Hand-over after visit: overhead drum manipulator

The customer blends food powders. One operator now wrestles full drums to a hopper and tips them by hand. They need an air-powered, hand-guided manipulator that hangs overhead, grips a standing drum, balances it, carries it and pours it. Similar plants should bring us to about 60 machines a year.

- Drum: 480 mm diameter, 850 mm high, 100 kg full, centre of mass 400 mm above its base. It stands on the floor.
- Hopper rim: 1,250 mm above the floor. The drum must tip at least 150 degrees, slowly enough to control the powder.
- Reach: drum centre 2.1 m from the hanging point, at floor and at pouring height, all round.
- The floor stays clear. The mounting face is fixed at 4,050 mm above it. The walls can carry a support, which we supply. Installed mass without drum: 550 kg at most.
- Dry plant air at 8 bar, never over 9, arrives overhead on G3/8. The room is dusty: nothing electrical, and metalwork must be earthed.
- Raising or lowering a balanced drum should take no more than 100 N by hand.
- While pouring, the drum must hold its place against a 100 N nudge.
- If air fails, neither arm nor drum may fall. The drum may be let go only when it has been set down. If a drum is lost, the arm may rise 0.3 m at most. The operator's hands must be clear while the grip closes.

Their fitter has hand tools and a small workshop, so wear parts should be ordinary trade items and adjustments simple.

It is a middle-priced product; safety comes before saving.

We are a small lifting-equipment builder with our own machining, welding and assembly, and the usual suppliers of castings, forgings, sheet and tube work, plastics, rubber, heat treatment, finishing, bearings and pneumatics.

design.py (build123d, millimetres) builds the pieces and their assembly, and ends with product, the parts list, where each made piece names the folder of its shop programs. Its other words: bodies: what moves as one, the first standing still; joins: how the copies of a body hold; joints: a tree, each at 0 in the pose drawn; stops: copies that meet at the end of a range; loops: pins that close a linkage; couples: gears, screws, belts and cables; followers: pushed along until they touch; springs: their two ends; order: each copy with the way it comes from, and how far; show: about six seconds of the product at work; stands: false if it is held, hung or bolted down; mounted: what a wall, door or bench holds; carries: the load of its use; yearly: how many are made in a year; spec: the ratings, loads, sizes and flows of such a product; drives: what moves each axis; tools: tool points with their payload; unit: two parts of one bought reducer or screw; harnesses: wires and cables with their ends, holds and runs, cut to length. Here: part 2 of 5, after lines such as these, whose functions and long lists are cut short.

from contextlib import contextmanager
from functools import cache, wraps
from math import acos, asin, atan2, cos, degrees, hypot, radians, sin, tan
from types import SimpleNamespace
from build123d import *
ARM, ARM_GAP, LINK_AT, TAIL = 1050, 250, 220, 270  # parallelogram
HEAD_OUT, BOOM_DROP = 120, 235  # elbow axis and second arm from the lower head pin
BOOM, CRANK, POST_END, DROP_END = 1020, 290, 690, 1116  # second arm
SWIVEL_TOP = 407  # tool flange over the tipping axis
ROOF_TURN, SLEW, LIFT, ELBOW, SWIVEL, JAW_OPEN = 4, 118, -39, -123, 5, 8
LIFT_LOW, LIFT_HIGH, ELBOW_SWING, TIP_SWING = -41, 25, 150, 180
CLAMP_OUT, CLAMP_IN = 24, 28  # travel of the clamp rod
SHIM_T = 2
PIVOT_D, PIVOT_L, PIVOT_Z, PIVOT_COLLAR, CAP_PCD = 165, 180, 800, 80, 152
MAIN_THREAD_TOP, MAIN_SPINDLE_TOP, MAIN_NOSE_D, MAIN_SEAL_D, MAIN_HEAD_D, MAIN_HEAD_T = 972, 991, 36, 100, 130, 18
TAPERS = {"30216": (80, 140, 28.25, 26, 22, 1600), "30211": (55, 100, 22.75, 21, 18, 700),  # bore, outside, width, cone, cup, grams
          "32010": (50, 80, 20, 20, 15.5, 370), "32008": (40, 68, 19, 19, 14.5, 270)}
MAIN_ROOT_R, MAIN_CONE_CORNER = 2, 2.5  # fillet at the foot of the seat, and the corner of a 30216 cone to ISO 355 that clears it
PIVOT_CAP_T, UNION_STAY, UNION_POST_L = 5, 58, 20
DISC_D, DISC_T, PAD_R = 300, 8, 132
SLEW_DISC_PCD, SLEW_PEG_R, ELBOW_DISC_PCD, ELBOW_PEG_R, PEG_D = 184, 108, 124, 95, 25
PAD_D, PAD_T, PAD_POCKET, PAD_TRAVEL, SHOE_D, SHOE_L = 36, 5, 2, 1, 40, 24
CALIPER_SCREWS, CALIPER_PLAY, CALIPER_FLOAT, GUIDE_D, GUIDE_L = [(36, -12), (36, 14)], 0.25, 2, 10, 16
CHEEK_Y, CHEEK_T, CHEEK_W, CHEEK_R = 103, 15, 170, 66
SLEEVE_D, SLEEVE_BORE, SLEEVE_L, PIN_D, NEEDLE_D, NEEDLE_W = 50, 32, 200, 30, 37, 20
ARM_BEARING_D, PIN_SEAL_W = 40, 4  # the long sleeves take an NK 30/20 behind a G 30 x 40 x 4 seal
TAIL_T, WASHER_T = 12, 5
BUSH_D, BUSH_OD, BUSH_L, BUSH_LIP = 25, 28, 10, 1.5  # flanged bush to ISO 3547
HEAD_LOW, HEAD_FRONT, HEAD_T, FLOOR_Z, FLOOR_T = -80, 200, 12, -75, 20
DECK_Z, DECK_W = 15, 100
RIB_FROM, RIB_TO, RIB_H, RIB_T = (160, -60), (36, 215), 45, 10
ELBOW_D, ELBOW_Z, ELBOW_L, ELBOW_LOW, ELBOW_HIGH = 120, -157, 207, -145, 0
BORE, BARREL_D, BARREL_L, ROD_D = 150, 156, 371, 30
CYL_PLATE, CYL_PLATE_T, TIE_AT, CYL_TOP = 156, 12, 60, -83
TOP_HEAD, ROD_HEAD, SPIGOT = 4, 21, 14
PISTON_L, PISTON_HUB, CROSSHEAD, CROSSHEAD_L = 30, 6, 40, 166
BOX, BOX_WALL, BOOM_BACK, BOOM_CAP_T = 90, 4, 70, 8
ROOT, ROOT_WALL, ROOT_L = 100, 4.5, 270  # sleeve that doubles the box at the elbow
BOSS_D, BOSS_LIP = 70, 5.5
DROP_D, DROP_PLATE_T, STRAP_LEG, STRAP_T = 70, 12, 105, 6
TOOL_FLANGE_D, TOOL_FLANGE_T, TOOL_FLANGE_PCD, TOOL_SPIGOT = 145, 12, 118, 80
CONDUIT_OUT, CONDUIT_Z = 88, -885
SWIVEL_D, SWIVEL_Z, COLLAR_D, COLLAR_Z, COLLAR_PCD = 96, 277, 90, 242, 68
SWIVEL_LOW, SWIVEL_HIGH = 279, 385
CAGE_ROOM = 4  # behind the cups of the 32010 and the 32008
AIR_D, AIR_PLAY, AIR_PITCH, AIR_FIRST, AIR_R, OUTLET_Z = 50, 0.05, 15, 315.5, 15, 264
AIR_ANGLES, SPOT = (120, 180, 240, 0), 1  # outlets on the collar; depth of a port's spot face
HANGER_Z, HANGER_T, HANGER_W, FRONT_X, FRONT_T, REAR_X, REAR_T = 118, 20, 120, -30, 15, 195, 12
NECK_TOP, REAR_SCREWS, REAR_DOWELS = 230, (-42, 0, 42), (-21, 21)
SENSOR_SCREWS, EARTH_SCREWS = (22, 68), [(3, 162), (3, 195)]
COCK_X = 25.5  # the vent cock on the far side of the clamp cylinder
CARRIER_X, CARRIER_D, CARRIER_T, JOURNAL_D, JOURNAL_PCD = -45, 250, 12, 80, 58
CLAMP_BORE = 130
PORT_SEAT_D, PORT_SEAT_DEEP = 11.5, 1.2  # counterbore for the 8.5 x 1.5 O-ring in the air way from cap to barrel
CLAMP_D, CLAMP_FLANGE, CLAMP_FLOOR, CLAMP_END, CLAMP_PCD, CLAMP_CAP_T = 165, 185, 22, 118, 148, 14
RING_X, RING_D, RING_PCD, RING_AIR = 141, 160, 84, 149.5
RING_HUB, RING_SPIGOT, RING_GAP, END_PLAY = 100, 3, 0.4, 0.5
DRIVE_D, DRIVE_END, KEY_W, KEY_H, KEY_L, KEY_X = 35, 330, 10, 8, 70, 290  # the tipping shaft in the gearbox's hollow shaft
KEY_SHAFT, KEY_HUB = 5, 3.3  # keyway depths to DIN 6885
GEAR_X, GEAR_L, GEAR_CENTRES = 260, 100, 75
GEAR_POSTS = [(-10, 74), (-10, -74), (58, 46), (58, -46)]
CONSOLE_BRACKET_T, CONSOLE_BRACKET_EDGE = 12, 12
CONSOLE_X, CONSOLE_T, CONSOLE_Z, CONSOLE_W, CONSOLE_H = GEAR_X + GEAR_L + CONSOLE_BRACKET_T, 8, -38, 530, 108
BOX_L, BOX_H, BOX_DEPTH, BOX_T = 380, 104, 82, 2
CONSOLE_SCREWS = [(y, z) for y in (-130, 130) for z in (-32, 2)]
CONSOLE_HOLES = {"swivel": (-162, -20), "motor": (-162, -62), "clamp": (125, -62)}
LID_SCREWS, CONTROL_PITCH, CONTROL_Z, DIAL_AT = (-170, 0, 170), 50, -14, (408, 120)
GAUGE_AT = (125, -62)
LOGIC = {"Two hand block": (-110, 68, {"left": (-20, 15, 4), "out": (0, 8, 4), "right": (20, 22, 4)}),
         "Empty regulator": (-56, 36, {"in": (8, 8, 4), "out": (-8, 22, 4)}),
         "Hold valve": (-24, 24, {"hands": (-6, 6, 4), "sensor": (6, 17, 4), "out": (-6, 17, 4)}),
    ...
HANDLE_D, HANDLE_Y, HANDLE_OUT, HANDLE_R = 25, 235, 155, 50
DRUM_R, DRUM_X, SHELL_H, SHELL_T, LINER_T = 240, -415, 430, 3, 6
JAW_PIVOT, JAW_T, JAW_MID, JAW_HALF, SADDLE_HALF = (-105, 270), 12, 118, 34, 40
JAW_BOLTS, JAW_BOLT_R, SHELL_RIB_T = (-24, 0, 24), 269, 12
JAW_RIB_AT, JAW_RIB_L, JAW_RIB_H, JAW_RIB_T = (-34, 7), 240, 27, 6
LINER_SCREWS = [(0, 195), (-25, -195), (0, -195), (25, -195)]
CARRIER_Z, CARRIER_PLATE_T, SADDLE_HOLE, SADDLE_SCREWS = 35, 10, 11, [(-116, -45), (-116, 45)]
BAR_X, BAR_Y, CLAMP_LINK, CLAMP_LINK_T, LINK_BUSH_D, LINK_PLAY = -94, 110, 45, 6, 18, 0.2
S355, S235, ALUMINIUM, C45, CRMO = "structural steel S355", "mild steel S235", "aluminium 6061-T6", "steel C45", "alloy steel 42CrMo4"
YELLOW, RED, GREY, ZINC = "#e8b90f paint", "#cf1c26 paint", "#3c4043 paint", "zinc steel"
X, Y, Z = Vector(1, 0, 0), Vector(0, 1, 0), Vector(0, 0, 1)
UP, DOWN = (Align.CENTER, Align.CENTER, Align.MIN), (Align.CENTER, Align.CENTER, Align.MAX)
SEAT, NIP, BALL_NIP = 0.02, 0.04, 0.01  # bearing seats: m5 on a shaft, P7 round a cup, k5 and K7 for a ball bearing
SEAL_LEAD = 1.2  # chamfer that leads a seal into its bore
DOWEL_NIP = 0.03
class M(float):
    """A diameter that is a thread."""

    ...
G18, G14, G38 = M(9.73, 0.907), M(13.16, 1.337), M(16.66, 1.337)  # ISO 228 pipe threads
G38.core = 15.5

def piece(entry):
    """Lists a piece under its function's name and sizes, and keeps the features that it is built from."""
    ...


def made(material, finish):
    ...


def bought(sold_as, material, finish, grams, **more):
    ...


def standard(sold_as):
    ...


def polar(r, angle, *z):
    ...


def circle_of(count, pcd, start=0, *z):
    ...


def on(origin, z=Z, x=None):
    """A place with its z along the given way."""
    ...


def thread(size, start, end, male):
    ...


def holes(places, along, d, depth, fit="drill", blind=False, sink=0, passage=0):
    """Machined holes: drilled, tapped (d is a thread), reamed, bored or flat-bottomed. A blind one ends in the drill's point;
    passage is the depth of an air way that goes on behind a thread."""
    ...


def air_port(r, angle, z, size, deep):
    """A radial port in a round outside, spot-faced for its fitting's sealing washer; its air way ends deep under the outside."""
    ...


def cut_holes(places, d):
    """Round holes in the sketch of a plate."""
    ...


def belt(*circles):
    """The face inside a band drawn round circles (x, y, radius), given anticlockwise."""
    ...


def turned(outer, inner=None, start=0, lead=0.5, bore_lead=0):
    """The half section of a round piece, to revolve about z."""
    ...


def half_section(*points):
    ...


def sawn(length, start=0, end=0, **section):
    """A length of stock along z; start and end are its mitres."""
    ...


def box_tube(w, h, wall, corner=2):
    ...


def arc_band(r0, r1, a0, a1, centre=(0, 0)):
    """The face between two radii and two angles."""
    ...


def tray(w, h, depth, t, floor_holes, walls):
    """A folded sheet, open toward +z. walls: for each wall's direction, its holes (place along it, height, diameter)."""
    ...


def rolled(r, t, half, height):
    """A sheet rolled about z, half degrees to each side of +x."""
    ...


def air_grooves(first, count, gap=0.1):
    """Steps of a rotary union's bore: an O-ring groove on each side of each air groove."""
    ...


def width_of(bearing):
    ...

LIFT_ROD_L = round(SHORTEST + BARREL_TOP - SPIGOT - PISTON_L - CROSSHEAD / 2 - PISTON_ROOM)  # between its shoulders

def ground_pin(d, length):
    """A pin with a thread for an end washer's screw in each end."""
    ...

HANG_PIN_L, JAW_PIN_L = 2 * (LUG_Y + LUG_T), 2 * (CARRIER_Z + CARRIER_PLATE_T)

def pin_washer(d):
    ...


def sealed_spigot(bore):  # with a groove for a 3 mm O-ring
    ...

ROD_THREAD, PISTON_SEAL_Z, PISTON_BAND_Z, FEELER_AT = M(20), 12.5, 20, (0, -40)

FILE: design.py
@made(C45, "chrome")
def make_lift_rod():
    with BuildPart() as rod:
        revolve(turned([(ROD_THREAD, -36), (16, -30), (20, 0), (ROD_D - 0.05, LIFT_ROD_L), (16, LIFT_ROD_L + 6), (ROD_THREAD, LIFT_ROD_L + 28)], start=-CROSSHEAD - 27), Axis.Z)
        holes([(ROD_D / 2, 0, 27)], -X, 8, ROD_D)  # for a tommy bar
    return rod.part


TRUNNION_DEEP = 26


@made(S355, YELLOW)
def make_crosshead():
    with BuildPart() as bar:
        sawn(CROSSHEAD_L, type="rect", w=CROSSHEAD + 5, h=CROSSHEAD)
        holes([(0, CROSSHEAD / 2, CROSSHEAD_L / 2)], -Y, 20.5, CROSSHEAD)
        for end, way in ((0, Z), (CROSSHEAD_L, -Z)):
            holes([(0, 0, end)], way, BUSH_D, TRUNNION_DEEP, "ream", blind=True)
            holes([Z * end + way * (TRUNNION_DEEP + 4)], way, M(10), 25, blind=True)
    return bar.part


TRUNNION_L = 41


@made(CRMO, ZINC)
def make_trunnion():
    with BuildPart() as pin:
        revolve(turned([(BUSH_D - 0.04, 0), (38, 4)], start=-TRUNNION_L), Axis.Z)
        holes([(0, 0, 4)], -Z, 10.5, TRUNNION_L + 4)
    return pin.part


BUFFER_T, PISTON_BUFFER_T = 20, 10  # they end the stroke, in line with the rod; thicker ones shorten it


@made("rubber NBR", "black rubber")
def make_piston_buffer():
    with BuildPart() as buffer:
        with BuildSketch():
            Circle(48)
            cut_holes([(0, 0)], ROD_D + 8)
        extrude(amount=PISTON_BUFFER_T)
    return buffer.part


@bought("polyurethane spring ring 50 x 30 x 20, 95 Shore A", "TPU", "black rubber", 30)
def make_rod_buffer():
    with BuildPart() as buffer:
        with BuildSketch():
            Circle(25)
            cut_holes([(0, 0)], ROD_D)
        extrude(amount=BUFFER_T)
    return buffer.part


# ================================================================ head and elbow
@made(S355, YELLOW)
def make_head_plate():
    with BuildPart() as plate:
        extrude(belt((0, ARM_GAP, 42), (-32, HEAD_LOW + 10, 10), (HEAD_FRONT - 10, HEAD_LOW + 10, 10), (HEAD_FRONT - 20, 20, 20)), HEAD_T)
        holes([(0, 0, HEAD_T), (0, ARM_GAP, HEAD_T)], -Z, PIN_D, HEAD_T, "bore")
    return plate.part


@made(S355, YELLOW)
def make_head_rib():
    length = round(hypot(RIB_TO[0] - RIB_FROM[0], RIB_TO[1] - RIB_FROM[1]))
    with BuildPart() as rib:
        with BuildSketch():
            Polygon((0, 0), (length, 0), (length, 10), (length - 20, RIB_H - 15), (30, RIB_H), (0, 12), align=None)
        extrude(amount=RIB_T)
    return rib.part


@made(S355, YELLOW)
def make_head_floor():
    with BuildPart() as floor:
        with BuildSketch():
            Rectangle(2 * (HEAD_FRONT - HEAD_OUT), 2 * CHEEK_Y)
            cut_holes([(0, 0)], ELBOW_D + 0.4)
        extrude(amount=FLOOR_T)
    return floor.part


# Floor and decks take the elbow's 2.6 kN m as push and pull, 90 mm apart: under 60 MPa at every weld toe.
@made(S355, YELLOW)
def make_head_deck():  # from the top of the housing to each head plate
    with BuildPart() as deck:
        with BuildSketch():
            with Locations((0, CHEEK_Y)):
                Rectangle(DECK_W, CHEEK_Y - ELBOW_D / 3, align=(Align.CENTER, Align.MAX))
            cut_holes([(0, 0)], ELBOW_D + 0.4)
        extrude(amount=FLOOR_T)
    return deck.part


@made(S355, YELLOW)
def make_elbow_housing():
    seat = TAPERS["30211"][1] - NIP
    with BuildPart() as housing:
        revolve(turned([(142, 22), (ELBOW_D, ELBOW_L)], [(seat, ELBOW_LOW + width_of("30211") - ELBOW_Z), (91, ELBOW_HIGH - ELBOW_Z), (seat, ELBOW_L)], lead=1), Axis.Z)
        holes(circle_of(6, ELBOW_DISC_PCD, 0, 0), Z, M(8), 14, blind=True)
        holes(circle_of(2, ELBOW_DISC_PCD, 90, 0), Z, 8 - DOWEL_NIP, 10, "ream", blind=True)
    return housing.part


ROOT_LOW = -BOX / 2 - ROOT_WALL  # the box lies on the sleeve's floor
BOSS_LOW, BOSS_HIGH = ROOT_LOW - BOSS_LIP, ELBOW_LOW + BOOM_DROP


@made(S355, YELLOW)
def make_elbow_boss():  # welded through box and sleeve, which rest on its lip
    with BuildPart() as boss:
        revolve(turned([(BOSS_D + 12, ROOT_LOW), (BOSS_D, BOSS_HIGH)], [(TAPERS["30211"][0], BOSS_HIGH)], start=BOSS_LOW, lead=1), Axis.Z)
    return boss.part


@made(CRMO, "blackened steel")
def make_elbow_spindle():  # pressed into the boss from below, which rests on its head
    d, nut = TAPERS["30211"][0], ELBOW_HIGH + width_of("30211") + BOOM_DROP
    with BuildPart() as spindle:
        revolve(turned([(BOSS_D - 2, BOSS_LOW), (d + SEAT, nut - 4), (d - 3, nut + 1), (M(d, 2), nut + 14)], start=BOSS_LOW - 6, lead=1), Axis.Z)
    return spindle.part


PEG_L = 18


@made(C45, "blackened steel")
def make_stop_peg():
    with BuildPart() as peg:
        revolve(turned([(PEG_D, PEG_L)]), Axis.Z)
        holes([(0, 0, PEG_L)], -Z, M(12), PEG_L)
    return peg.part


FINGER_T, FINGER_X, FINGER_H = 20, 70, 18
STOP_PAD_L, STOP_PAD_H, STOP_FACE_T = 38, 16, 5
STOP_PAD_T = round(ELBOW_PEG_R * sin(radians(ELBOW_SWING)) - (PEG_D + FINGER_T) / 2 - STOP_FACE_T)


@made(S355, YELLOW)
def make_stop_finger():
    rim = DISC_D / 2 + 5
    with BuildPart() as finger:
        with BuildSketch():
            Polygon((FINGER_X, 0), (rim + 20, 0), (rim + 14, 30), (rim, 30), (rim, FINGER_H), (FINGER_X, FINGER_H), align=None)
        extrude(amount=FINGER_T)
    return finger.part


def stop_outline():
    with BuildSketch() as outline:
        RectangleRounded(STOP_PAD_L, STOP_PAD_H, 2)
    return outline.sketch


@made("rubber NBR", "black rubber")
def make_stop_pad():  # 90 Shore A: it takes a loaded swing of 25 J in 8 mm, with 7 kN on the peg
    with BuildPart() as pad:
        extrude(stop_outline(), STOP_PAD_T)
    return pad.part


@made(S355, ZINC)
def make_stop_face():  # bonded on the pad, it spreads the peg's blow
    with BuildPart() as face:
        extrude(stop_outline(), STOP_FACE_T)
    return face.part


# ================================================================ second arm
MITRE = 22.5
BRAKE_LINE_X = 45  # where the elbow brake's tube leaves the arm


def root_holes(side, wall):
    holes([(side / 2, 0, BOOM_BACK)], -X, BOSS_D + 0.2, side, "bore")
    holes([(0, side / 2, BOOM_BACK + BRAKE_LINE_X)], -Y, 16, wall)


@made(S355, YELLOW)
def make_boom_beam():
    with BuildPart() as beam:
        sawn(BOOM_BACK + BOOM - CRANK, end=MITRE, **box_tube(BOX, BOX, BOX_WALL))
        root_holes(BOX, BOX_WALL)
    return beam.part


@made(S355, YELLOW)
def make_boom_sleeve():
    with BuildPart() as sleeve:
        sawn(ROOT_L, **box_tube(ROOT, ROOT, ROOT_WALL))
        root_holes(ROOT, ROOT_WALL)
    return sleeve.part


@made(S355, YELLOW)
def make_boom_slant():
    with BuildPart() as slant:
        sawn(hypot(CRANK, CRANK), -MITRE, MITRE, **box_tube(BOX, BOX, BOX_WALL))
    return slant.part


@made(S355, YELLOW)
def make_boom_post():
    with BuildPart() as post:
        sawn(POST_END - DROP_PLATE_T - CRANK, -MITRE, **box_tube(BOX, BOX, BOX_WALL))
    return post.part


@made(S235, YELLOW)
def make_boom_cap():
    with BuildPart() as cap:
        with BuildSketch():
            RectangleRounded(ROOT, ROOT, 2 * ROOT_WALL)
        extrude(amount=BOOM_CAP_T)
    return cap.part


STRAP_W, STRAP_R = 60, 8


@made(S235, YELLOW)
def make_mitre_strap():
    with BuildPart() as strap:
        with BuildSketch(Plane.XZ):
            Rectangle(STRAP_LEG, STRAP_T, align=(Align.MAX, Align.MIN))
            add(arc_band(STRAP_R, STRAP_R + STRAP_T, -90, 2 * MITRE - 90, (0, STRAP_R + STRAP_T)))
            with Locations(Pos(0, STRAP_R + STRAP_T) * Rot(0, 0, 2 * MITRE) * Pos(0, -STRAP_R - STRAP_T)):
                Rectangle(STRAP_LEG, STRAP_T, align=(Align.MIN, Align.MIN))
        extrude(amount=STRAP_W / 2, both=True)
    return strap.part


@made(S355, YELLOW)
def make_post_plate():
    with BuildPart() as plate:
        with BuildSketch():
            RectangleRounded(BOX, BOX, 2 * BOX_WALL)
            cut_holes([(0, 0)], DROP_D + 0.4)
        extrude(amount=DROP_PLATE_T)
    return plate.part


@made(S355, YELLOW)
def make_drop_tube():
    with BuildPart() as tube:
        sawn(DROP_END - TOOL_FLANGE_T - POST_END + DROP_PLATE_T + 8, type="tube", d=DROP_D, wall=5)
        holes([(-DROP_D / 2, 0, 30)], X, 14, 7)  # for the elbow brake's tube
    return tube.part


@made(S355, YELLOW)
def make_tool_flange():
    with BuildPart() as flange:
        revolve(turned([(TOOL_FLANGE_D, TOOL_FLANGE_T)], [(TOOL_SPIGOT, 4), (60, TOOL_FLANGE_T)]), Axis.Z)
        holes(circle_of(6, TOOL_FLANGE_PCD, 30, TOOL_FLANGE_T), -Z, M(10), TOOL_FLANGE_T)
    return flange.part


@made(S235, YELLOW)
def make_conduit_bracket():
    with BuildPart() as bracket:
        with BuildSketch():
            add(belt((-CONDUIT_OUT, 0, 26), (0, 0, 14)))
            cut_holes([(0, 0)], DROP_D + 0.2)
            cut_holes([(-CONDUIT_OUT, 0)], 32.5)
        extrude(amount=4)
    return bracket.part


BRIDGE_H, BRIDGE_T = 8, 5


@made(S235, YELLOW)
def make_tie_bridge():
    with BuildPart() as bridge:
        with BuildSketch():
            Polygon((-17, 0), (-7, 0), (-7, 4), (7, 4), (7, 0), (17, 0), (13, BRIDGE_H), (-13, BRIDGE_H), align=None)
        extrude(amount=BRIDGE_T)
    return bridge.part


# ================================================================ tool swivel
AIR_LEVELS = [AIR_FIRST + k * AIR_PITCH for k in range(4)]  # supply, balance pilot, release permission, free signal
AIR_THREADS, NIPPLE_AT, NIPPLE_Z = (G18, M(6), M(6), M(6)), 245, 380
SWIVEL_PORTS = [(0, z, size) for z, size in zip(AIR_LEVELS, AIR_THREADS)] + [(120, AIR_LEVELS[3], M(6))]
NECK_SCREWS, NECK_DOWELS = [polar(COLLAR_PCD / 2, a) for a in (-90, -35, 35, 90)], circle_of(2, COLLAR_PCD)


@made(S355, RED)
def make_swivel_housing():
    top, low, high = SWIVEL_TOP - SWIVEL_Z, SWIVEL_LOW + width_of("32010") - SWIVEL_Z, SWIVEL_HIGH - SWIVEL_Z
    with BuildPart() as housing:
        revolve(turned([(SWIVEL_D, top - TOOL_FLANGE_T), (TOOL_FLANGE_D - 5, top), (TOOL_SPIGOT - 0.06, top + 3)],
                       [(TAPERS["32010"][1] - NIP, low), (72, low + CAGE_ROOM), *air_grooves(AIR_FIRST - SWIVEL_Z, 4), (AIR_D + 0.1, high - CAGE_ROOM), (60, high), (TAPERS["32008"][1] - NIP, top + 3)]), Axis.Z)
        holes(circle_of(6, TOOL_FLANGE_PCD, 30, top), -Z, 11, TOOL_FLANGE_T)
        for angle, z, size in SWIVEL_PORTS:
            air_port(SWIVEL_D / 2, angle, z - SWIVEL_Z, size, 24)
        holes([polar(SWIVEL_D / 2, NIPPLE_AT, NIPPLE_Z - SWIVEL_Z)], polar(-1, NIPPLE_AT, 0), M(6), 8, passage=24)
    return housing.part


@made(CRMO, "blackened steel")
def make_swivel_shaft():
    nut, d = SWIVEL_HIGH + width_of("32008") - COLLAR_Z, TAPERS["32008"][0]
    with BuildPart() as shaft:
        revolve(turned([(COLLAR_D, SWIVEL_Z - 2 - COLLAR_Z), (60, SWIVEL_LOW - COLLAR_Z), (AIR_D + SEAT, SWIVEL_LOW + width_of("32010") - COLLAR_Z),
                        (AIR_D - AIR_PLAY, SWIVEL_HIGH - 4 - COLLAR_Z), (d + SEAT, nut - 3), (d - 2.4, nut + 1), (M(d, 1.5), nut + 11)], lead=1), Axis.Z)
        holes(NECK_SCREWS, Z, M(10), 16, blind=True)
        holes(NECK_DOWELS, Z, 8 - DOWEL_NIP, 10, "ream", blind=True)
        for angle, level, size in zip(AIR_ANGLES, AIR_LEVELS, AIR_THREADS):  # air passages
            cross = 5 if size == G18 else 4
            holes([polar(AIR_R, angle, 0)], Z, M(12), 13, passage=level - COLLAR_Z + 2)
            holes([polar(AIR_D / 2, angle, level - COLLAR_Z)], polar(-1, angle, 0), cross, AIR_D / 2 - AIR_R, blind=True, sink=cross + 0.8)
            air_port(COLLAR_D / 2, angle, OUTLET_Z - COLLAR_Z, size, COLLAR_D / 2 - AIR_R)
    return shaft.part


# ================================================================ hanger
HANGER_TOP, WEB_T, NECK_RIB_T = HANGER_Z + HANGER_T, 12, 12


@made(S355, RED)
def make_neck_cap():
    with BuildPart() as cap:
        with BuildSketch():
            Circle(COLLAR_D / 2)
        extrude(amount=COLLAR_Z - NECK_TOP)
        holes(NECK_SCREWS, Z, 10.5, COLLAR_Z - NECK_TOP)
        holes([(x, y, COLLAR_Z - NECK_TOP) for x, y in NECK_DOWELS], -Z, 8, 8, "ream", blind=True)
    return cap.part


@made(S355, RED)
def make_neck_web():
    high = NECK_TOP - HANGER_TOP
    with BuildPart() as web:
        with BuildSketch():
            Polygon((FRONT_X + 4, 0), (REAR_X - 8, 0), (REAR_X - 8, 6), (40, high - 10), (40, high), (FRONT_X + 4, high), align=None)
        extrude(amount=WEB_T)
        holes([(x, z - HANGER_TOP, WEB_T) for x, z in EARTH_SCREWS], -Z, M(6), WEB_T)  # earthing points against static charge
    return web.part


@made(S355, RED)
def make_neck_rib():
    high = NECK_TOP - HANGER_TOP
    with BuildPart() as rib:
        with BuildSketch():
            Polygon((WEB_T / 2, 0), (HANGER_W / 2 - 8, 0), (35, high), (WEB_T / 2, high), align=None)
        extrude(amount=NECK_RIB_T)
    return rib.part


@made(S355, RED)
def make_hanger_top():  # its rear end is milled and dowelled after welding, square to the front bearing's seat
    with BuildPart() as plate:
        with BuildSketch():
            with Locations((FRONT_X, 0)):
                Rectangle(REAR_X - FRONT_X, HANGER_W, align=(Align.MIN, Align.CENTER))
        extrude(amount=HANGER_T)
        holes([(REAR_X, y, HANGER_T / 2) for y in REAR_SCREWS], -X, M(10), 21, blind=True)
        holes([(REAR_X, y, HANGER_T / 2) for y in REAR_DOWELS], -X, 8 - DOWEL_NIP, 14, "ream", blind=True)
        holes([(x, y, HANGER_T) for x, y in NECK_SCREWS], -Z, 18, HANGER_T)  # screws and driver pass here
        holes([(x, -HANGER_W / 2, HANGER_T / 2) for x in SENSOR_SCREWS], Y, M(4), 10, blind=True)
    return plate.part


BALLS = {"61816": (JOURNAL_D, 100, 10), "6008": (40, 68, 15)}
STOP_R, STOP_PIN_D, STOP_PIN_L, STOP_PLAY = 67, 16, 40, 1  # the tipping stop: a pin in a slot that barrel and carrier disc cover


@made(S355, RED)
def make_hanger_front():
    half = [(HANGER_W / 2, HANGER_Z), (112, 40), (112, -55), (55, -132)]
    _, seat, wide = BALLS["61816"]
    with BuildPart() as plate:
        with BuildSketch() as outline:
            Polygon(*[(-y, z) for y, z in half], *half[::-1], align=None)
            fillet([v for v in outline.vertices() if v.Y < HANGER_Z], 10)
            short, wide_half = degrees(STOP_PLAY / STOP_R), STOP_PIN_D / 2 + STOP_PLAY
            add(arc_band(STOP_R - wide_half, STOP_R + wide_half, short, TIP_SWING - short), mode=Mode.SUBTRACT)
            cut_holes([polar(STOP_R, short), polar(STOP_R, TIP_SWING - short)], 2 * wide_half)
        extrude(amount=FRONT_T)
        holes([(0, 0, FRONT_T)], -Z, seat - 6, FRONT_T, "bore")
        holes([(0, 0, FRONT_T)], -Z, seat - BALL_NIP, wide, "bore", blind=True)
    return plate.part


@made(S355, RED)
def make_hanger_rear():
    with BuildPart() as plate:
        with BuildSketch():
            add(belt((0, 0, 88), (HANGER_W / 2 - 4, HANGER_TOP - 4, 4), (4 - HANGER_W / 2, HANGER_TOP - 4, 4)))
            cut_holes([(0, 0)], 60.6)
        extrude(amount=REAR_T)
        holes([(y, HANGER_Z + HANGER_T / 2, REAR_T) for y in REAR_SCREWS], -Z, 10.5, REAR_T)
        holes([(y, HANGER_Z + HANGER_T / 2, REAR_T) for y in REAR_DOWELS], -Z, 8, REAR_T, "ream")
        holes([(0, 0, 0)], Z, RING_HUB, RING_SPIGOT, "bore", blind=True)
        holes(circle_of(4, RING_PCD, 45, REAR_T), -Z, 6.6, REAR_T)
        holes([(y, z, REAR_T) for y, z in GEAR_POSTS], -Z, M(10), REAR_T)
    return plate.part


# ================================================================ clamp cylinder, which is also the tipping shaft
DOWEL = (JOURNAL_PCD / 2, 0)


@made("aluminium 7075-T6", RED)
def make_clamp_barrel():  # its bore is fine bored, hard anodised and polished to Ra 0.3
    nose, shoulder = CARRIER_X + CARRIER_T, FRONT_X + FRONT_T
    with BuildPart() as barrel:
        revolve(turned([(JOURNAL_D + BALL_NIP, shoulder), (JOURNAL_D + 6, shoulder + 4), (CLAMP_D, CLAMP_END - 13), (CLAMP_FLANGE, CLAMP_END)],
                       [(ROD_D + 4, nose + 20), (ROD_D + 0.2, -4), (ROD_D + 5, 0), (ROD_D + 0.2, CLAMP_FLOOR), (CLAMP_BORE, CLAMP_END)], start=nose, bore_lead=SEAL_LEAD), Axis.Z)
        holes(circle_of(4, JOURNAL_PCD, 45, nose), Z, M(10), 21, blind=True)
        holes([(*DOWEL, nose)], Z, 8 - DOWEL_NIP, 15, "ream", blind=True)
        holes([(STOP_R, 0, shoulder + 4)], Z, STOP_PIN_D - DOWEL_NIP, 23, "ream", blind=True)
        air_port(CLAMP_D / 2, 0, COCK_X, G18, (CLAMP_D - CLAMP_BORE) / 2 + 1)
        holes(circle_of(6, CLAMP_PCD, 0, CLAMP_END), -Z, M(8), 19, blind=True)
        holes([(0, CLAMP_PCD / 2, CLAMP_END)], -Z, PORT_SEAT_D, PORT_SEAT_DEEP, "flat", blind=True)
        holes([(0, CLAMP_PCD / 2, CLAMP_END - PORT_SEAT_DEEP)], -Z, 8, CLAMP_END - PORT_SEAT_DEEP - CLAMP_FLOOR - 2, blind=True)  # air to the rod side
        holes([(0, CLAMP_D / 2, CLAMP_FLOOR + 3)], -Y, M(6), 8, passage=20)
    return barrel.part


CAP_FACE, CAP_BACK, CAP_AIR_R = CLAMP_END - SPIGOT, CLAMP_END + CLAMP_CAP_T, 14
REAR_BEARING_X = REAR_X + RING_SPIGOT - END_PLAY - BALLS["6008"][2]  # its outer ring floats in the air ring
CHECK_THREAD = M(10, 1)


@made("aluminium 7075-T6", RED)
def make_clamp_cap():
    with BuildPart() as cap:
        revolve(turned([*sealed_spigot(CLAMP_BORE), (CLAMP_FLANGE, CLAMP_CAP_T), (AIR_D - AIR_PLAY, REAR_BEARING_X - CLAMP_END), (BALLS["6008"][0] + BALL_NIP, REAR_X + RING_SPIGOT - CLAMP_END),
                        (DRIVE_D - 0.03, DRIVE_END - CLAMP_END)], start=-SPIGOT), Axis.Z)
        holes(circle_of(6, CLAMP_PCD, 0, CLAMP_CAP_T), -Z, 9, CLAMP_CAP_T)
        holes([(0, CAP_AIR_R, -SPIGOT)], Z, CHECK_THREAD, 12, passage=RING_AIR - CAP_FACE + 2)  # air passages
        holes([(0, CLAMP_FLANGE / 2, CLAMP_CAP_T / 2)], -Y, M(8), 10, passage=CLAMP_FLANGE / 2 - CAP_AIR_R)
        holes([(0, CLAMP_PCD / 2, 0)], Z, 5, CLAMP_CAP_T / 2, blind=True)
        holes([(0, -CAP_AIR_R, -SPIGOT)], Z, 6, RING_AIR + AIR_PITCH - CAP_FACE + 2, blind=True)
        for side, x in ((1, RING_AIR), (-1, RING_AIR + AIR_PITCH)):
            holes([(0, side * AIR_D / 2, x - CLAMP_END)], -side * Y, 4, AIR_D / 2 - CAP_AIR_R, blind=True, sink=4.8)
        with BuildSketch(Plane.YZ.offset(DRIVE_D / 2 - KEY_SHAFT)):  # keyway to DIN 6885
            with Locations((0, KEY_X - CLAMP_END)):
                SlotOverall(KEY_L, KEY_W, rotation=90)
        extrude(amount=KEY_H, mode=Mode.SUBTRACT)
    return cap.part


RING_START, RING_PORTS = CAP_BACK + 2, [(150, RING_AIR), (128, RING_AIR + AIR_PITCH)]


@made(ALUMINIUM, "aluminium")
def make_air_ring():
    length, seat = REAR_X + RING_SPIGOT - RING_START, REAR_BEARING_X - END_PLAY - RING_START
    with BuildPart() as ring:
        revolve(turned([(RING_HUB, RING_X - RING_START), (RING_D, RING_X + 32 - RING_START), (RING_HUB - 0.04, length)],
                       [*air_grooves(RING_AIR - RING_START, 2, RING_GAP), (AIR_D + RING_GAP, seat - 2), (61, seat), (BALLS["6008"][1] + SEAT, length)]), Axis.Z)
        holes(circle_of(4, RING_PCD, 45, length), -Z, M(6), 15, blind=True)
        for angle, x in RING_PORTS:
            air_port(RING_D / 2, angle, x - RING_START, M(6), (RING_D - AIR_D) / 2 + 1)
    return ring.part


@made(S235, RED)
def make_shaft_guard():
    with BuildPart() as guard:
        sawn(GEAR_X - REAR_X - RING_SPIGOT - 0.6, type="tube", d=60, wall=2)
    return guard.part


@made(C45, RED)
def make_gear_post():
    length = GEAR_X - REAR_X - REAR_T
    with BuildPart() as post:
        revolve(turned([(M(10), -3), (7.6, 0), (20, length)], start=-REAR_T), Axis.Z)
        holes([(0, 0, length)], -Z, M(8), 23, blind=True)
        holes([(10, 0, 12)], -X, 6, 20)  # for a tommy bar
    return post.part


CLAMP_ROD_L, ROD_FLATS, ROD_FLATS_L = CLAMP_FLOOR + CLAMP_OUT - BAR_X, 27, 11
BAR_W, BAR_H, BAR_L, BAR_END, BAR_MITRE = 35, 35, 2 * BAR_Y + 40, 42, 35


@made(C45, "chrome")
def make_clamp_rod():
    with BuildPart() as rod:
        revolve(turned([(ROD_D - 0.05, CLAMP_ROD_L), (16, CLAMP_ROD_L + 6), (ROD_THREAD, CLAMP_ROD_L + 28)], start=BAR_W / 2), Axis.Z)
        holes([(0, 0, BAR_W / 2)], Z, M(16), 24, blind=True)
        with Locations((0, 0, BAR_W / 2)), PolarLocations(ROD_FLATS / 2, 2):
            Box(ROD_D, ROD_D, ROD_FLATS_L, align=(Align.MIN, Align.CENTER, Align.MIN), mode=Mode.SUBTRACT)
    return rod.part


# ================================================================ jaws
@made(S355, RED)
def make_carrier_disc():
    with BuildPart() as disc:
        with BuildSketch():
            Circle(CARRIER_D / 2)
            cut_holes([(0, 0)], ROD_D + 2)
        extrude(amount=CARRIER_T)
        holes(circle_of(4, JOURNAL_PCD, 45, 0), Z, 10.5, CARRIER_T, sink=23)
        holes([(*DOWEL, CARRIER_T)], -Z, 8, CARRIER_T, "ream")
    return disc.part


@made(S355, RED)
def make_carrier_plate():
    px, py = JAW_PIVOT
    half = [(CARRIER_X, 118), (px + 36, py - 40), (px + 36, py + 40), (px - 36, py + 40), (px - 50, py - 60), (px - 12, BAR_Y + 35), (px - 12, BAR_Y - 25), (px - 30, 60)]
    with BuildPart() as plate:
        with BuildSketch() as outline:
            Polygon(*half, *[(x, -y) for x, y in half[::-1]], align=None)
            fillet([v for v in outline.vertices() if v.X < CARRIER_X - 1], 18)
        extrude(amount=CARRIER_PLATE_T)
        holes([(px, y, CARRIER_PLATE_T) for y in (-py, py)], -Z, BUSH_D, CARRIER_PLATE_T, "bore")
        holes([(x, y, CARRIER_PLATE_T) for x, y in SADDLE_SCREWS], -Z, M(10), CARRIER_PLATE_T)
    return plate.part


@made("hardened shaft steel", "ground steel")
def make_jaw_pin():
    with BuildPart() as pin:
        ground_pin(BUSH_D, JAW_PIN_L)
    return pin.part


@made(S235, RED)
def make_jaw_washer():
    with BuildPart() as washer:
        extrude(pin_washer(BUSH_D + 10), WASHER_T)
    return washer.part


SHELL_R = DRUM_R + LINER_T + SHELL_T
JAW_DRUM = Vector(DRUM_X - JAW_PIVOT[0], -JAW_PIVOT[1])  # the drum's centre from a closed jaw's pivot

JAW_LEVER = Vector(BAR_X - CLAMP_LINK - JAW_PIVOT[0], BAR_Y - JAW_PIVOT[1]).rotate(Axis.Z, JAW_OPEN)
HUB_D, HUB_L = 50, 2 * (CARRIER_Z - BUSH_LIP - 0.4)


@made(S355, RED)
def make_jaw_arm():
    rim = lambda r, angle: JAW_DRUM + Vector(polar(r, angle))
    tip, heel = JAW_MID + JAW_HALF - 4, JAW_MID - JAW_HALF - 2
    with BuildPart() as arm:
        with BuildSketch():
            with BuildLine():
                ThreePointArc(rim(SHELL_R + 68, heel), rim(SHELL_R + 55, JAW_MID), rim(SHELL_R + 34, tip))
                Line(rim(SHELL_R + 34, tip), rim(SHELL_R + 2, tip))
                ThreePointArc(rim(SHELL_R + 2, tip), rim(SHELL_R + 2, JAW_MID), rim(SHELL_R + 2, heel))
                FilletPolyline(rim(SHELL_R + 2, heel), (-36, -40), (-34, -100), radius=25)
                Polyline((-34, -100), (0, 0), (0, 40), rim(SHELL_R + 68, heel))
            make_face()
            add(belt((0, 0, 40), (JAW_LEVER.X, JAW_LEVER.Y, 19)))
            cut_holes([(0, 0)], HUB_D + 0.4)
        extrude(amount=JAW_T)
        holes([JAW_LEVER + Z * JAW_T], -Z, LINK_BUSH_D, JAW_T, "ream")
        holes([rim(JAW_BOLT_R, JAW_MID + a) + Z * JAW_T for a in JAW_BOLTS], -Z, 10.5, JAW_T)
    return arm.part


@made(S355, RED)
def make_jaw_rib():
    with BuildPart() as rib:
        with BuildSketch():
            Polygon((-JAW_RIB_L, 0), (0, 0), (0, JAW_RIB_H), (-JAW_RIB_L, 4), align=None)
        extrude(amount=JAW_RIB_T)
    return rib.part


@made(S355, RED)
def make_jaw_hub():
    with BuildPart() as hub:
        revolve(turned([(HUB_D, HUB_L)], [(BUSH_OD, HUB_L)]), Axis.Z)
    return hub.part


@made(S355, ZINC)
def make_crossbar():
    with BuildPart() as bar:
        sawn(BAR_L, -BAR_MITRE, BAR_MITRE, type="rect", w=BAR_W, h=BAR_H)  # the mitres clear the open jaws
        with Locations(*[(0, side * (JAW_T + BAR_H) / 2, end) for side in (-1, 1) for end in (0, BAR_L)]):
            Box(BAR_W, BAR_H, 2 * BAR_END, mode=Mode.SUBTRACT)
        holes([(0, JAW_T / 2, BAR_L / 2 + s) for s in (-BAR_Y, BAR_Y)], -Y, LINK_BUSH_D, JAW_T, "ream")
        holes([(BAR_W / 2, 0, BAR_L / 2)], -X, 16.5, BAR_W)
    return bar.part


@made(S355, ZINC)
def make_clamp_link():
    with BuildPart() as link:
        extrude(belt((0, 0, 15), (-CLAMP_LINK, 0, 15)), CLAMP_LINK_T)
        holes([(0, 0, CLAMP_LINK_T), (-CLAMP_LINK, 0, CLAMP_LINK_T)], -Z, 10.2, CLAMP_LINK_T)
    return link.part


@made("phosphor bronze", "bronze")
def make_link_bush():
    length = JAW_T + 2 * LINK_PLAY
    with BuildPart() as bush:
        revolve(turned([(LINK_BUSH_D - 0.06, length)], lead=0.3), Axis.Z)
        holes([(0, 0, length)], -Z, 10.2, length)
    return bush.part


def liner_holes(r, t, sink=0):
    for angle, z in LINER_SCREWS:
        holes([polar(r, angle, z)], polar(1, angle, 0), 6.6, t + 0.1, sink=sink)


@made(S235, RED)
def make_jaw_shell():
    with BuildPart() as shell:
        rolled(DRUM_R + LINER_T, SHELL_T, JAW_HALF, SHELL_H)
        liner_holes(DRUM_R + LINER_T - 0.1, SHELL_T + 0.1)
    return shell.part


@made(S235, RED)
def make_saddle_shell():
    with BuildPart() as shell:
        rolled(DRUM_R + LINER_T, SHELL_T, SADDLE_HALF, SHELL_H)
        liner_holes(DRUM_R + LINER_T - 0.1, SHELL_T + 0.1)
    return shell.part


LINER_SINK = 15


@made("rubber NBR", "black rubber")
def make_jaw_liner():
    with BuildPart() as liner:
        rolled(DRUM_R, LINER_T, JAW_HALF, SHELL_H)
        liner_holes(DRUM_R - 0.2, LINER_T + 0.2, LINER_SINK)
    return liner.part


@made("rubber NBR", "black rubber")
def make_saddle_liner():
    with BuildPart() as liner:
        rolled(DRUM_R, LINER_T, SADDLE_HALF, SHELL_H)
        liner_holes(DRUM_R - 0.2, LINER_T + 0.2, LINER_SINK)
    return liner.part


@made(S235, RED)
def make_shell_rib():
    with BuildPart() as rib:
        extrude(arc_band(SHELL_R, SHELL_R + 34, 4 - JAW_HALF, JAW_HALF - 4), SHELL_RIB_T)
        holes([polar(JAW_BOLT_R, a, SHELL_RIB_T) for a in JAW_BOLTS], -Z, M(10), SHELL_RIB_T)
    return rib.part


@made(S235, RED)
def make_shell_rim():
    with BuildPart() as rim:
        extrude(arc_band(SHELL_R, SHELL_R + 14, -JAW_HALF, JAW_HALF - 4), SHELL_T)
    return rim.part


@made(S235, RED)
def make_shell_edge():
    with BuildPart() as bar:
        sawn(SHELL_H, type="rect", w=25, h=6)
    return bar.part


@made("steel DC01", ZINC)
def make_saddle_shim():  # picked from 0.5 to 4 thick to fill the gap that welding, plate and paint leave
    with BuildPart() as shim:
        with BuildSketch():
            add(belt(*[(x, y, 12) for x, y in SADDLE_SCREWS]))
            cut_holes(SADDLE_SCREWS, SADDLE_HOLE)
        extrude(amount=SHIM_T)
    return shim.part


@made(S235, RED)
def make_saddle_rib():
    with BuildPart() as rib:
        with BuildSketch():
            Polygon((-100, -62), (-100, 62), (-195, 95), (-195, -95), align=None)
            cut_holes([(DRUM_X, 0)], 2 * SHELL_R)
            cut_holes(SADDLE_SCREWS, SADDLE_HOLE)
        extrude(amount=CARRIER_PLATE_T)
    return rib.part


# ================================================================ console
def logic_screws(name):
    y, wide, _ = LOGIC[name]
    return [(y + side * (wide / 2 - 7), CONTROL_Z + side * 7) for side in (-1, 1)]


@made(S355, RED)
def make_console_bracket():  # on the back of the gearbox, under its four through screws
    edge = CONSOLE_BRACKET_EDGE
    with BuildPart() as bracket:
        with BuildSketch():
            for pattern in (GEAR_POSTS, CONSOLE_SCREWS):
                add(belt(*[(y, z, edge) for y, z in sorted(pattern, key=lambda at: atan2(at[1], at[0]))]))
        extrude(amount=CONSOLE_BRACKET_T)
        holes([(y, z, CONSOLE_BRACKET_T) for y, z in GEAR_POSTS + CONSOLE_SCREWS], -Z, 9, CONSOLE_BRACKET_T)
    return bracket.part


@made(S235, RED)
def make_console_plate():
    with BuildPart() as plate:
        with BuildSketch():
            with Locations((0, CONSOLE_Z)):
                RectangleRounded(CONSOLE_W, CONSOLE_H, 8)
            cut_holes(CONSOLE_HOLES.values(), 24)
            cut_holes([(y, z) for y, z in GEAR_POSTS if z < 0], 15)  # room for two of the gearbox's screw heads
        extrude(amount=CONSOLE_T)
        holes([(y, z, CONSOLE_T) for y, z in CONSOLE_SCREWS], -Z, M(8), CONSOLE_T)
        holes([at for name in LOGIC for at in logic_screws(name)], Z, 4.5, CONSOLE_T, sink=9.6)
        holes([(y, CONSOLE_Z - CONSOLE_H / 2, CONSOLE_T / 2) for y in LID_SCREWS], Y, M(4), 12, blind=True)
    return plate.part


BOX_Z = CONSOLE_Z + (BOX_H - CONSOLE_H) / 2
PANEL_X = CONSOLE_X + CONSOLE_T + BOX_DEPTH
CONTROLS = {name: (k - 3) * CONTROL_PITCH for k, name in enumerate(("grip 1", "release 1", "tilt", "stop", "brake", "release 2", "grip 2"))}


@made("steel DC01", RED)
def make_console_box():
    with BuildPart() as box:
        tray(BOX_L, BOX_H, BOX_DEPTH, BOX_T, [*[(-y, CONTROL_Z - BOX_Z, 22.5) for y in CONTROLS.values()], (-GAUGE_AT[0], GAUGE_AT[1] - BOX_Z, 25.5)],
             {0: [], 180: [], 90: [(DIAL_AT[1], PANEL_X - DIAL_AT[0], 25.5)]})
    return box.part


@made("steel DC01", RED)
def make_console_lid():
    with BuildPart() as lid:
        with BuildSketch():
            with Locations((-BOX_T, 0)):
                RectangleRounded(PANEL_X - CONSOLE_X + BOX_T, BOX_L, 3, align=(Align.MIN, Align.CENTER))
            cut_holes([(CONSOLE_T / 2, y) for y in LID_SCREWS], 4.5)
        extrude(amount=BOX_T)
    return lid.part


HANDLE_WALL = 2.5


@made(S235, RED)
def make_handle():
    with BuildPart() as handle:
        with BuildLine() as path:
            FilletPolyline((0, -HANDLE_Y), (HANDLE_OUT, -HANDLE_Y), (HANDLE_OUT, HANDLE_Y), (0, HANDLE_Y), radius=HANDLE_R)
        with BuildSketch(Plane((0, -HANDLE_Y, 0), z_dir=X)):
            Circle(HANDLE_D / 2)
            cut_holes([(0, 0)], HANDLE_D - 2 * HANDLE_WALL)
        sweep(path=path.line)
        holes([(25, -HANDLE_Y, -HANDLE_D / 2)], Z, 3, HANDLE_WALL + 1)  # vent
    return handle.part


# ================================================================ standard parts
HEXAGONS = {6: (10, 4, 5.2), 10: (16, 6.4, 8.4), 12: (18, 7.5, 10.8), 16: (24, 10, 14.8), 20: (30, 12.5, 18)}  # across flats, head, nut
SOCKETS = {4: (7, 3), 5: (8.5, 4), 6: (10, 5), 8: (13, 6), 10: (16, 8), 12: (18, 10)}  # head, key
WASHERS = {6: (6.4, 12, 1.6), 8: (8.4, 16, 1.6), 12: (13, 24, 2.5), 20: (21, 37, 3)}


def hexagon(flats, low, high, mode=Mode.ADD):
    extrude(Face(Wire.make_polygon(circle_of(6, flats / cos(radians(30)), 0, low))), high - low, dir=Z, mode=mode)


def round_bar(d, low, high, mode=Mode.ADD):
    with Locations((0, 0, low)):
        Cylinder(d / 2, high - low, align=UP, mode=mode)


def crowned_hexagon(flats, high):
    corner = flats / 2 / cos(radians(30)) + 0.1
    revolve(half_section((0, 0), (flats / 2 - 0.1, 0), (corner, flats / 15), (corner, high - flats / 15), (flats / 2 - 0.1, high), (0, high)), Axis.Z)
    hexagon(flats, 0, high, Mode.INTERSECT)


def shank(d, length):
    revolve(half_section((0, -length), (d / 2 - 0.6, -length), (d / 2, 0.6 - length), (d / 2, 0), (0, 0)), Axis.Z)


@standard("ISO4017 M{}x{}")
def make_bolt(d, length):
    with BuildPart() as bolt:
        crowned_hexagon(*HEXAGONS[d][:2])
        shank(d, length)
    return bolt.part


@standard("ISO4032 M{}")
def make_nut(d):
    with BuildPart() as nut:
        crowned_hexagon(*HEXAGONS[d][::2])
        round_bar(d, 0, d, Mode.SUBTRACT)
    return nut.part


@standard("ISO7040 M{}")
def make_locknut(d):
    flats, _, high = HEXAGONS[d]
    with BuildPart() as nut:
        crowned_hexagon(flats, high)
        with Locations((0, 0, high)):
            Cone(0.47 * flats, 0.4 * flats, 0.3 * d, align=UP)
        round_bar(d, 0, 2 * d, Mode.SUBTRACT)
    return nut.part


@standard("ISO7089 M{}")
def make_washer(d):
    bore, outside, thick = WASHERS[d]
    with BuildPart() as washer:
        round_bar(outside, 0, thick)
        round_bar(bore, 0, thick, Mode.SUBTRACT)
    return washer.part


@standard("ISO4762 M{}x{}")
def make_cap_screw(d, length):
    with BuildPart() as screw:
        round_bar(SOCKETS[d][0], 0, d)
        chamfer(screw.edges().sort_by(Axis.Z)[-1], d / 12)
        hexagon(SOCKETS[d][1], 0.45 * d, d, Mode.SUBTRACT)
        shank(d, length)
    return screw.part


@standard("ISO7380 M{}x{}")
def make_button_screw(d, length):
    r, high = (d + 4.5) / 2, 0.55 * d
    with BuildPart() as screw:
        revolve(half_section((0, 0), (r, 0), (r, 0.15 * high), (0.9 * r, 0.4 * high), (0.45 * r, high), (0, high)), Axis.Z)
        hexagon(d - 2, 0.35 * high, high, Mode.SUBTRACT)
        shank(d, length)
    return screw.part


@standard("ISO10642 M{}x{}")
def make_countersunk_screw(d, length):
    with BuildPart() as screw:
        Cone(d / 2, 1.12 * d, 0.62 * d, align=DOWN)
        shank(d, length)
        hexagon({4: 2.5, 6: 4, 10: 6}[d], -0.4 * d, 0, Mode.SUBTRACT)
    return screw.part


@standard("ISO4026 M{}x{}")
def make_set_screw(d, length):
    with BuildPart() as screw:
        shank(d, length)
        hexagon(d / 2, -0.4 * length, 0, Mode.SUBTRACT)
    return screw.part


@standard("ISO2338 {}x{}")
def make_dowel(d, length):
    with BuildPart() as pin:
        round_bar(d, 0, length)
        chamfer(pin.edges().filter_by(GeomType.CIRCLE), d / 10)
    return pin.part


@standard("RIVET {}x{}")
def make_rivet(d, grip):
    with BuildPart() as rivet:
        head = [(d / 2, 0), (0.87 * d, 0), (0.6 * d, 0.4 * d), (0, 0.6 * d)]
        revolve(half_section(*head, *[(r, -grip - z) for r, z in head[::-1]]), Axis.Z)
    return rivet.part


@standard("ORING {}x{}")
def make_o_ring(bore, cord):
    with BuildPart() as ring:
        Torus((bore + cord) / 2, cord / 2)
    return ring.part


@bought("parallel key DIN6885 A 10 x 8 x 70, steel C45", C45, "steel", 43)
def make_key():
    with BuildPart() as key:
        with BuildSketch():
            SlotOverall(KEY_L, KEY_W)
        extrude(amount=KEY_H)
    return key.part


@bought("shoulder screw ISO 7379, 10 x 16, M8", CRMO, "blackened steel", 24)
def make_shoulder_screw():
    with BuildPart() as screw:
        round_bar(16, GUIDE_L, GUIDE_L + 7)
        chamfer(screw.edges().sort_by(Axis.Z)[-1], 0.7)
        hexagon(5, GUIDE_L + 2.5, GUIDE_L + 7, Mode.SUBTRACT)
        round_bar(GUIDE_D, 0, GUIDE_L)
        shank(8, 13)
        thread(M(8), (0, 0, 0), (0, 0, -13), True)
    return screw.part


@bought("grease nipple DIN 71412 A, M6 taper", S235, ZINC, 3)
def make_grease_nipple():
    with BuildPart() as nipple:
        hexagon(7, 0, 3)
        revolve(half_section((0, 3), (2.2, 3), (2.2, 5.5), (3.25, 7), (2.2, 10), (0, 10)), Axis.Z)
        shank(6, 5.5)
        thread(M(6), (0, 0, 0), (0, 0, -5.5), True)
    return nipple.part


@bought("male-female hexagon standoff M6 x {} + 7, 10 across flats", "brass", "nickel", lambda length: round(0.7 * length))
def make_standoff(length):
    with BuildPart() as post:
        hexagon(10, 0, length)
        shank(6, 7)
        thread(M(6), (0, 0, 0), (0, 0, -7), True)
        holes([(0, 0, length)], -Z, M(6), 14)
    return post.part


# ================================================================ bearings and seals
CONE_ANGLE = 13


def taper_entry(share):
    return piece(lambda name, number: {"bought": "taper roller bearing {}, {} x {} x {}".format(number, *TAPERS[number]), "material": "bearing steel 100Cr6",
                                       "finish": "ground steel", "grams": round(share * TAPERS[number][5])})


def raceway(number, z, side):
    """Radius of the cup's (side 1) or cone's (-1) raceway, z over the cup's back."""
    bore, outside, wide = TAPERS[number][:3]
    return (bore + outside) / 4 + (z - wide / 2) * tan(radians(CONE_ANGLE)) + side * (outside - bore) / 10 / cos(radians(CONE_ANGLE))


@taper_entry(1 / 3)
def make_bearing_cup(number):
    _, outside, _, _, cup, _ = TAPERS[number]
    with BuildPart() as ring:
        revolve(half_section((raceway(number, 0, 1) + 0.04, 0), (outside / 2 - 1, 0), (outside / 2, 1), (outside / 2, cup), (raceway(number, cup, 1) + 0.04, cup)), Axis.Z)
    return ring.part


@taper_entry(2 / 3)
def make_bearing_cone(number):
    bore, outside, wide, cone, *_ = TAPERS[number]
    low, rib, corner = wide - cone, wide - 2, MAIN_CONE_CORNER if number == "30216" else 1
    with BuildPart() as ring:
        revolve(half_section((bore / 2, low), (raceway(number, low, -0.9), low), (raceway(number, rib, -0.9), rib), (raceway(number, rib, -0.4), rib),
                             (raceway(number, rib, -0.4), wide), (bore / 2 + corner, wide), (bore / 2, wide - corner)), Axis.Z)
        with Locations(*[Rot(0, 0, 20 * k) * Pos((bore + outside) / 4, 0, wide / 2) * Rot(0, CONE_ANGLE, 0) for k in range(18)]):
            Cylinder((outside - bore) / 10, 0.6 * cone)
    return ring.part


def ring_of(bore, outside, wide, edge=0.5):
    r, q = bore / 2, outside / 2
    revolve(half_section((r + edge, 0), (q - edge, 0), (q, edge), (q, wide - edge), (q - edge, wide), (r + edge, wide), (r, wide - edge), (r, edge)), Axis.Z)


@bought("sealed deep groove ball bearing {}-2RS", "bearing steel 100Cr6", "ground steel", 65)
def make_inner_ring(number):
    bore, outside, wide = BALLS[number]
    with BuildPart() as ring:
        ring_of(bore, bore + 0.4 * (outside - bore), wide)
    return ring.part


@bought("sealed deep groove ball bearing {}-2RS", "bearing steel 100Cr6", "ground steel", 105)
def make_outer_ring(number):
    bore, outside, wide = BALLS[number]
    with BuildPart() as ring:
        ring_of(bore + 0.4 * (outside - bore) + 0.1, outside, wide)
    return ring.part


@bought("drawn cup needle bearing HK3020-2RS, 30 x 37 x 20, sealed", "bearing steel 100Cr6", "steel", 45)
def make_needle_bearing():
    with BuildPart() as bearing:
        ring_of(PIN_D, NEEDLE_D, NEEDLE_W)
    return bearing.part


@bought("needle roller bearing with machined ring NK 30/20, 30 x 40 x 20, packed with grease", "bearing steel 100Cr6", "ground steel", 65)
def make_arm_bearing():
    with BuildPart() as bearing:
        ring_of(PIN_D, ARM_BEARING_D, NEEDLE_W)
    return bearing.part


@bought("flanged composite bush 25 x 28 x 11.5, flange 35", "mild steel strip with sintered bronze and PTFE lining", "tin-plated steel", 14)
def make_flanged_bush():
    with BuildPart() as bush:
        round_bar(BUSH_OD + NIP, -BUSH_L, 0)
        chamfer(bush.edges().sort_by(Axis.Z)[0], 0.5)
        round_bar(35, 0, BUSH_LIP)
        round_bar(BUSH_D, -BUSH_L, BUSH_LIP, Mode.SUBTRACT)
    return bush.part


@bought("wrapped composite bush 30 x 34 x 20", "mild steel strip with sintered bronze and PTFE lining", "tin-plated steel", 30)
def make_rod_bush():
    with BuildPart() as bush:
        ring_of(ROD_D, ROD_D + 4 + NIP, 20)
    return bush.part


SHAFT_NUTS = {80: (2, 105, 18, 450), 55: (2, 75, 13, 170), 40: (1.5, 58, 11, 90)}  # pitch, outside, height, grams


@bought("bearing locknut M{} fine, with face holes and axial locking screws", C45, "blackened steel", lambda d: SHAFT_NUTS[d][3])
def make_shaft_nut(d):  # turned by a pin socket and locked from above
    pitch, outside, high, _ = SHAFT_NUTS[d]
    with BuildPart() as nut:
        revolve(half_section((0, 0), (outside / 2 - 4, 0), (outside / 2, 2.5), (outside / 2, high), (0, high)), Axis.Z)
        holes(circle_of(4, (d + outside) / 2, 0, high), -Z, 4, 5)
        with BuildSketch(Plane.XY.offset(high)), PolarLocations((d + outside) / 4, 4, 45):
            RegularPolygon(1.5, 6, major_radius=False)
        extrude(amount=-2.5, mode=Mode.SUBTRACT)
        holes([(0, 0, 0)], Z, M(d, pitch), high)
    return nut.part


SEAL_NIP = 0.4  # a rubber jacket is this much over its bore


@bought("rotary shaft seal {} x {} x {}, type A, nbr", "rubber", "black rubber", lambda d, outside, wide: outside - 40)
def make_shaft_seal(d, outside, wide):
    r, q = d / 2, (outside + SEAL_NIP) / 2
    with BuildPart() as seal:
        revolve(half_section((r + 2, 0), (q - 0.5, 0), (q, 1), (q, wide - 1), (q - 0.5, wide), (q - 3, wide), (q - 3, 3), (r + 3.5, 3), (r + 3.5, 9), (r + 2, 9), (r - 0.3, 7), (r + 2, 3)), Axis.Z)
    return seal.part


@bought("lip seal for needle bearings G 30 x 40 x 4, nbr on steel", "rubber", "black rubber", 4)
def make_pin_seal():
    r, q, wide = PIN_D / 2, (ARM_BEARING_D + SEAL_NIP) / 2, PIN_SEAL_W
    with BuildPart() as seal:
        revolve(half_section((r + 1, 0), (q - 0.5, 0), (q, 0.5), (q, wide), (q - 1.5, wide), (q - 1.5, 1.5), (r + 1.5, 1.5), (r + 0.5, 3.5), (r - 0.3, 3)), Axis.Z)
    return seal.part


@bought("sealing end cap 100 x 10, nbr on steel", "rubber", "black rubber", 70)
def make_end_cap():
    q = (TAPERS["30211"][1] + SEAL_NIP) / 2
    with BuildPart() as cap:
        revolve(half_section((q - 3, 0), (q - 0.5, 0), (q, 1), (q, 10), (0, 10), (0, 8), (q - 3, 8)), Axis.Z)
    return cap.part


@bought("low-friction pneumatic piston lip seal 150 x 140 x 5.5, nbr", "rubber", "black rubber", 12)
def make_lip_seal():
    r, q, half = BORE / 2 - 5, BORE / 2, 2.75
    with BuildPart() as seal:
        revolve(half_section((r, -half), (q - 0.3, -half), (q + 0.3, half), (q - 1.3, half), (r + 2.5, 0), (r + 1.5, half), (r - 0.3, half)), Axis.Z)
    return seal.part


@bought("double-acting pneumatic piston lip seal 130 x 120 x 5.5, nbr, greased for life, for oil-free air", "rubber", "black rubber", 12)
def make_piston_seal():
    r, q, half = CLAMP_BORE / 2 - 5, CLAMP_BORE / 2, 2.75
    lips = [(r - 0.3, half), (r + 1.5, half), (r + 2.5, 1), (q - 1.3, half), (q + 0.3, half)]
    with BuildPart() as seal:
        revolve(half_section((r, 0), *lips, (q - 0.5, 0), *[(x, -z) for x, z in lips[::-1]]), Axis.Z)
    return seal.part


@bought("piston guide tape 5.8 x 1.5, cut for a {} bore", "PTFE", "brown plastic", 9, flexible=True)
def make_guide_band(bore):
    with BuildPart() as band:
        ring_of(bore - 3, bore - 0.06, 5.8, 0.3)
    return band.part


@bought("brake lining 36 x 5, friction 0.4", "bakelite", "dark grey plastic", 10)
def make_brake_pad():  # its pocket takes the drag
    with BuildPart() as pad:
        round_bar(PAD_D - 0.2, 0, PAD_T)
    return pad.part


# ================================================================ air units
PORT_H, VALVE_FOOT = 6, 9


def push_in_ports(places, way, tube):
    with Locations(*[on(at, way) for at in places]):
        Cylinder(tube / 2 + 2.5, PORT_H, align=UP)
        Cylinder(tube / 2 + 0.1, PORT_H, align=UP, mode=Mode.SUBTRACT)


def stud(size, length, bore):
    shank(size, length)
    thread(size, (0, 0, 0), (0, 0, -length), True)
    round_bar(bore, -length, 4, Mode.SUBTRACT)


def banjo(size, flats, high, reach, tube):
    """A fitting whose tube leaves along +x."""
    hexagon(flats, 0, 4)
    round_bar(flats - 0.5, 4, high + flats / 2)
    hexagon(round(flats / 3), high + flats / 2 - 2, high + flats / 2, Mode.SUBTRACT)
    stud(size, max(5, round(0.6 * size)), size / 2)
    with Locations(on((0, 0, high), X)):
        Cylinder(tube / 2 + 1.6, reach, align=UP)
        Cylinder(tube / 4, reach, align=UP, mode=Mode.SUBTRACT)
        round_bar(tube + 0.2, reach - PORT_H, reach, Mode.SUBTRACT)
    round_bar(size / 2, 0, high, Mode.SUBTRACT)


# thread, across flats, height and reach of the tube's mouth, tube
BANJOS = {4: (M(6), 9, 9, 14, 4), 6: (M(6), 11, 12, 18, 6), 8: (G18, 14, 12, 22, 8), 10: (G18, 14, 13, 24, 10)}
QUICK_EXHAUST, PILOT_EXHAUST, ANTI_FALL = (G18, 14, 12, 18, 4), (G18, 22, 20, 40, 4), (G38, 21, 50, 36, 12)
ANTI_FALL_SIDE = -55
ANTI_FALL_PORTS = {"pilot": polar(15, ANTI_FALL_SIDE, 38), "sense": polar(15, ANTI_FALL_SIDE, 28)}


@bought("banjo air fitting M6 with socket head and sealing washer, for {} mm tube, 10 bar", "brass", "nickel", 9)
def make_elbow_fitting(tube):
    with BuildPart() as fitting:
        banjo(*BANJOS[tube])
    return fitting.part


@bought("banjo air fitting G1/8 with socket head and sealing washer, for {} mm tube, 10 bar", "brass", "nickel", 24)
def make_supply_fitting(tube):
    with BuildPart() as fitting:
        banjo(*BANJOS[tube])
    return fitting.part


@bought("quick exhaust fitting G1/8, 4 mm tube, 10 bar", "brass", "nickel", 22)
def make_quick_exhaust():
    with BuildPart() as fitting:
        banjo(*QUICK_EXHAUST)
    return fitting.part


@bought("quick exhaust valve G1/8 with built-in silencer, 4 mm tube, 10 bar", "brass", "light grey plastic", 45)
def make_pilot_exhaust():  # the tip valve centres as soon as the lever is let go
    with BuildPart() as fitting:
        banjo(*PILOT_EXHAUST)
    return fitting.part


@bought("anti-fall valve G3/8: pilot-operated blocking valve with flow fuse and 0.3 mm gauge port, 12 mm tube, 10 bar", "aluminium", "dark grey paint", 190)
def make_anti_fall_valve():
    with BuildPart() as valve:
        round_bar(32, CYL_PLATE_T + 4, ANTI_FALL[2] + 8)
        banjo(*ANTI_FALL)
        push_in_ports(ANTI_FALL_PORTS.values(), polar(1, ANTI_FALL_SIDE, 0), 4)
    return valve.part


@bought("sintered silencer G1/4, 8 mm bore", "brass", "nickel", 22)
def make_silencer():
    with BuildPart() as silencer:
        hexagon(16, 0, 5)
        with Locations((0, 0, 5)):
            Cone(7.8, 6, 22, align=UP)
        stud(G14, 8, 8)
    return silencer.part


FITTING_L = 52


@bought("extended stud air fitting G1/4 for 10 mm tube, 10 bar", "brass", "nickel", 22)
def make_tank_fitting():
    with BuildPart() as fitting:
        hexagon(17, 0, 6)
        round_bar(14, 6, FITTING_L)
        stud(G14, 8, 8)
        round_bar(8, 4, FITTING_L, Mode.SUBTRACT)
        round_bar(10.2, FITTING_L - PORT_H, FITTING_L, Mode.SUBTRACT)
    return fitting.part


@bought("safety valve G1/4, opens at 10 bar", "brass", "brass", 45)
def make_safety_valve():
    with BuildPart() as valve:
        hexagon(17, 0, 10)
        round_bar(15, 10, 36)
        stud(G14, 8, 6)
    return valve.part


@bought("drain cock G1/4", "brass", "brass", 30)
def make_drain_cock():
    with BuildPart() as valve:
        hexagon(17, 0, 8)
        round_bar(8, 8, 14)
        round_bar(15, 14, 20)
        stud(G14, 10, 6)
    return valve.part


ROTARY_UNION = "rotary air union G3/8 to M16x1.5, one passage, with torque arm, 10 bar"
UNION_ARM, UNION_H = PIVOT_Z + PIVOT_L + PIVOT_CAP_T + UNION_POST_L - MAIN_SPINDLE_TOP, 60
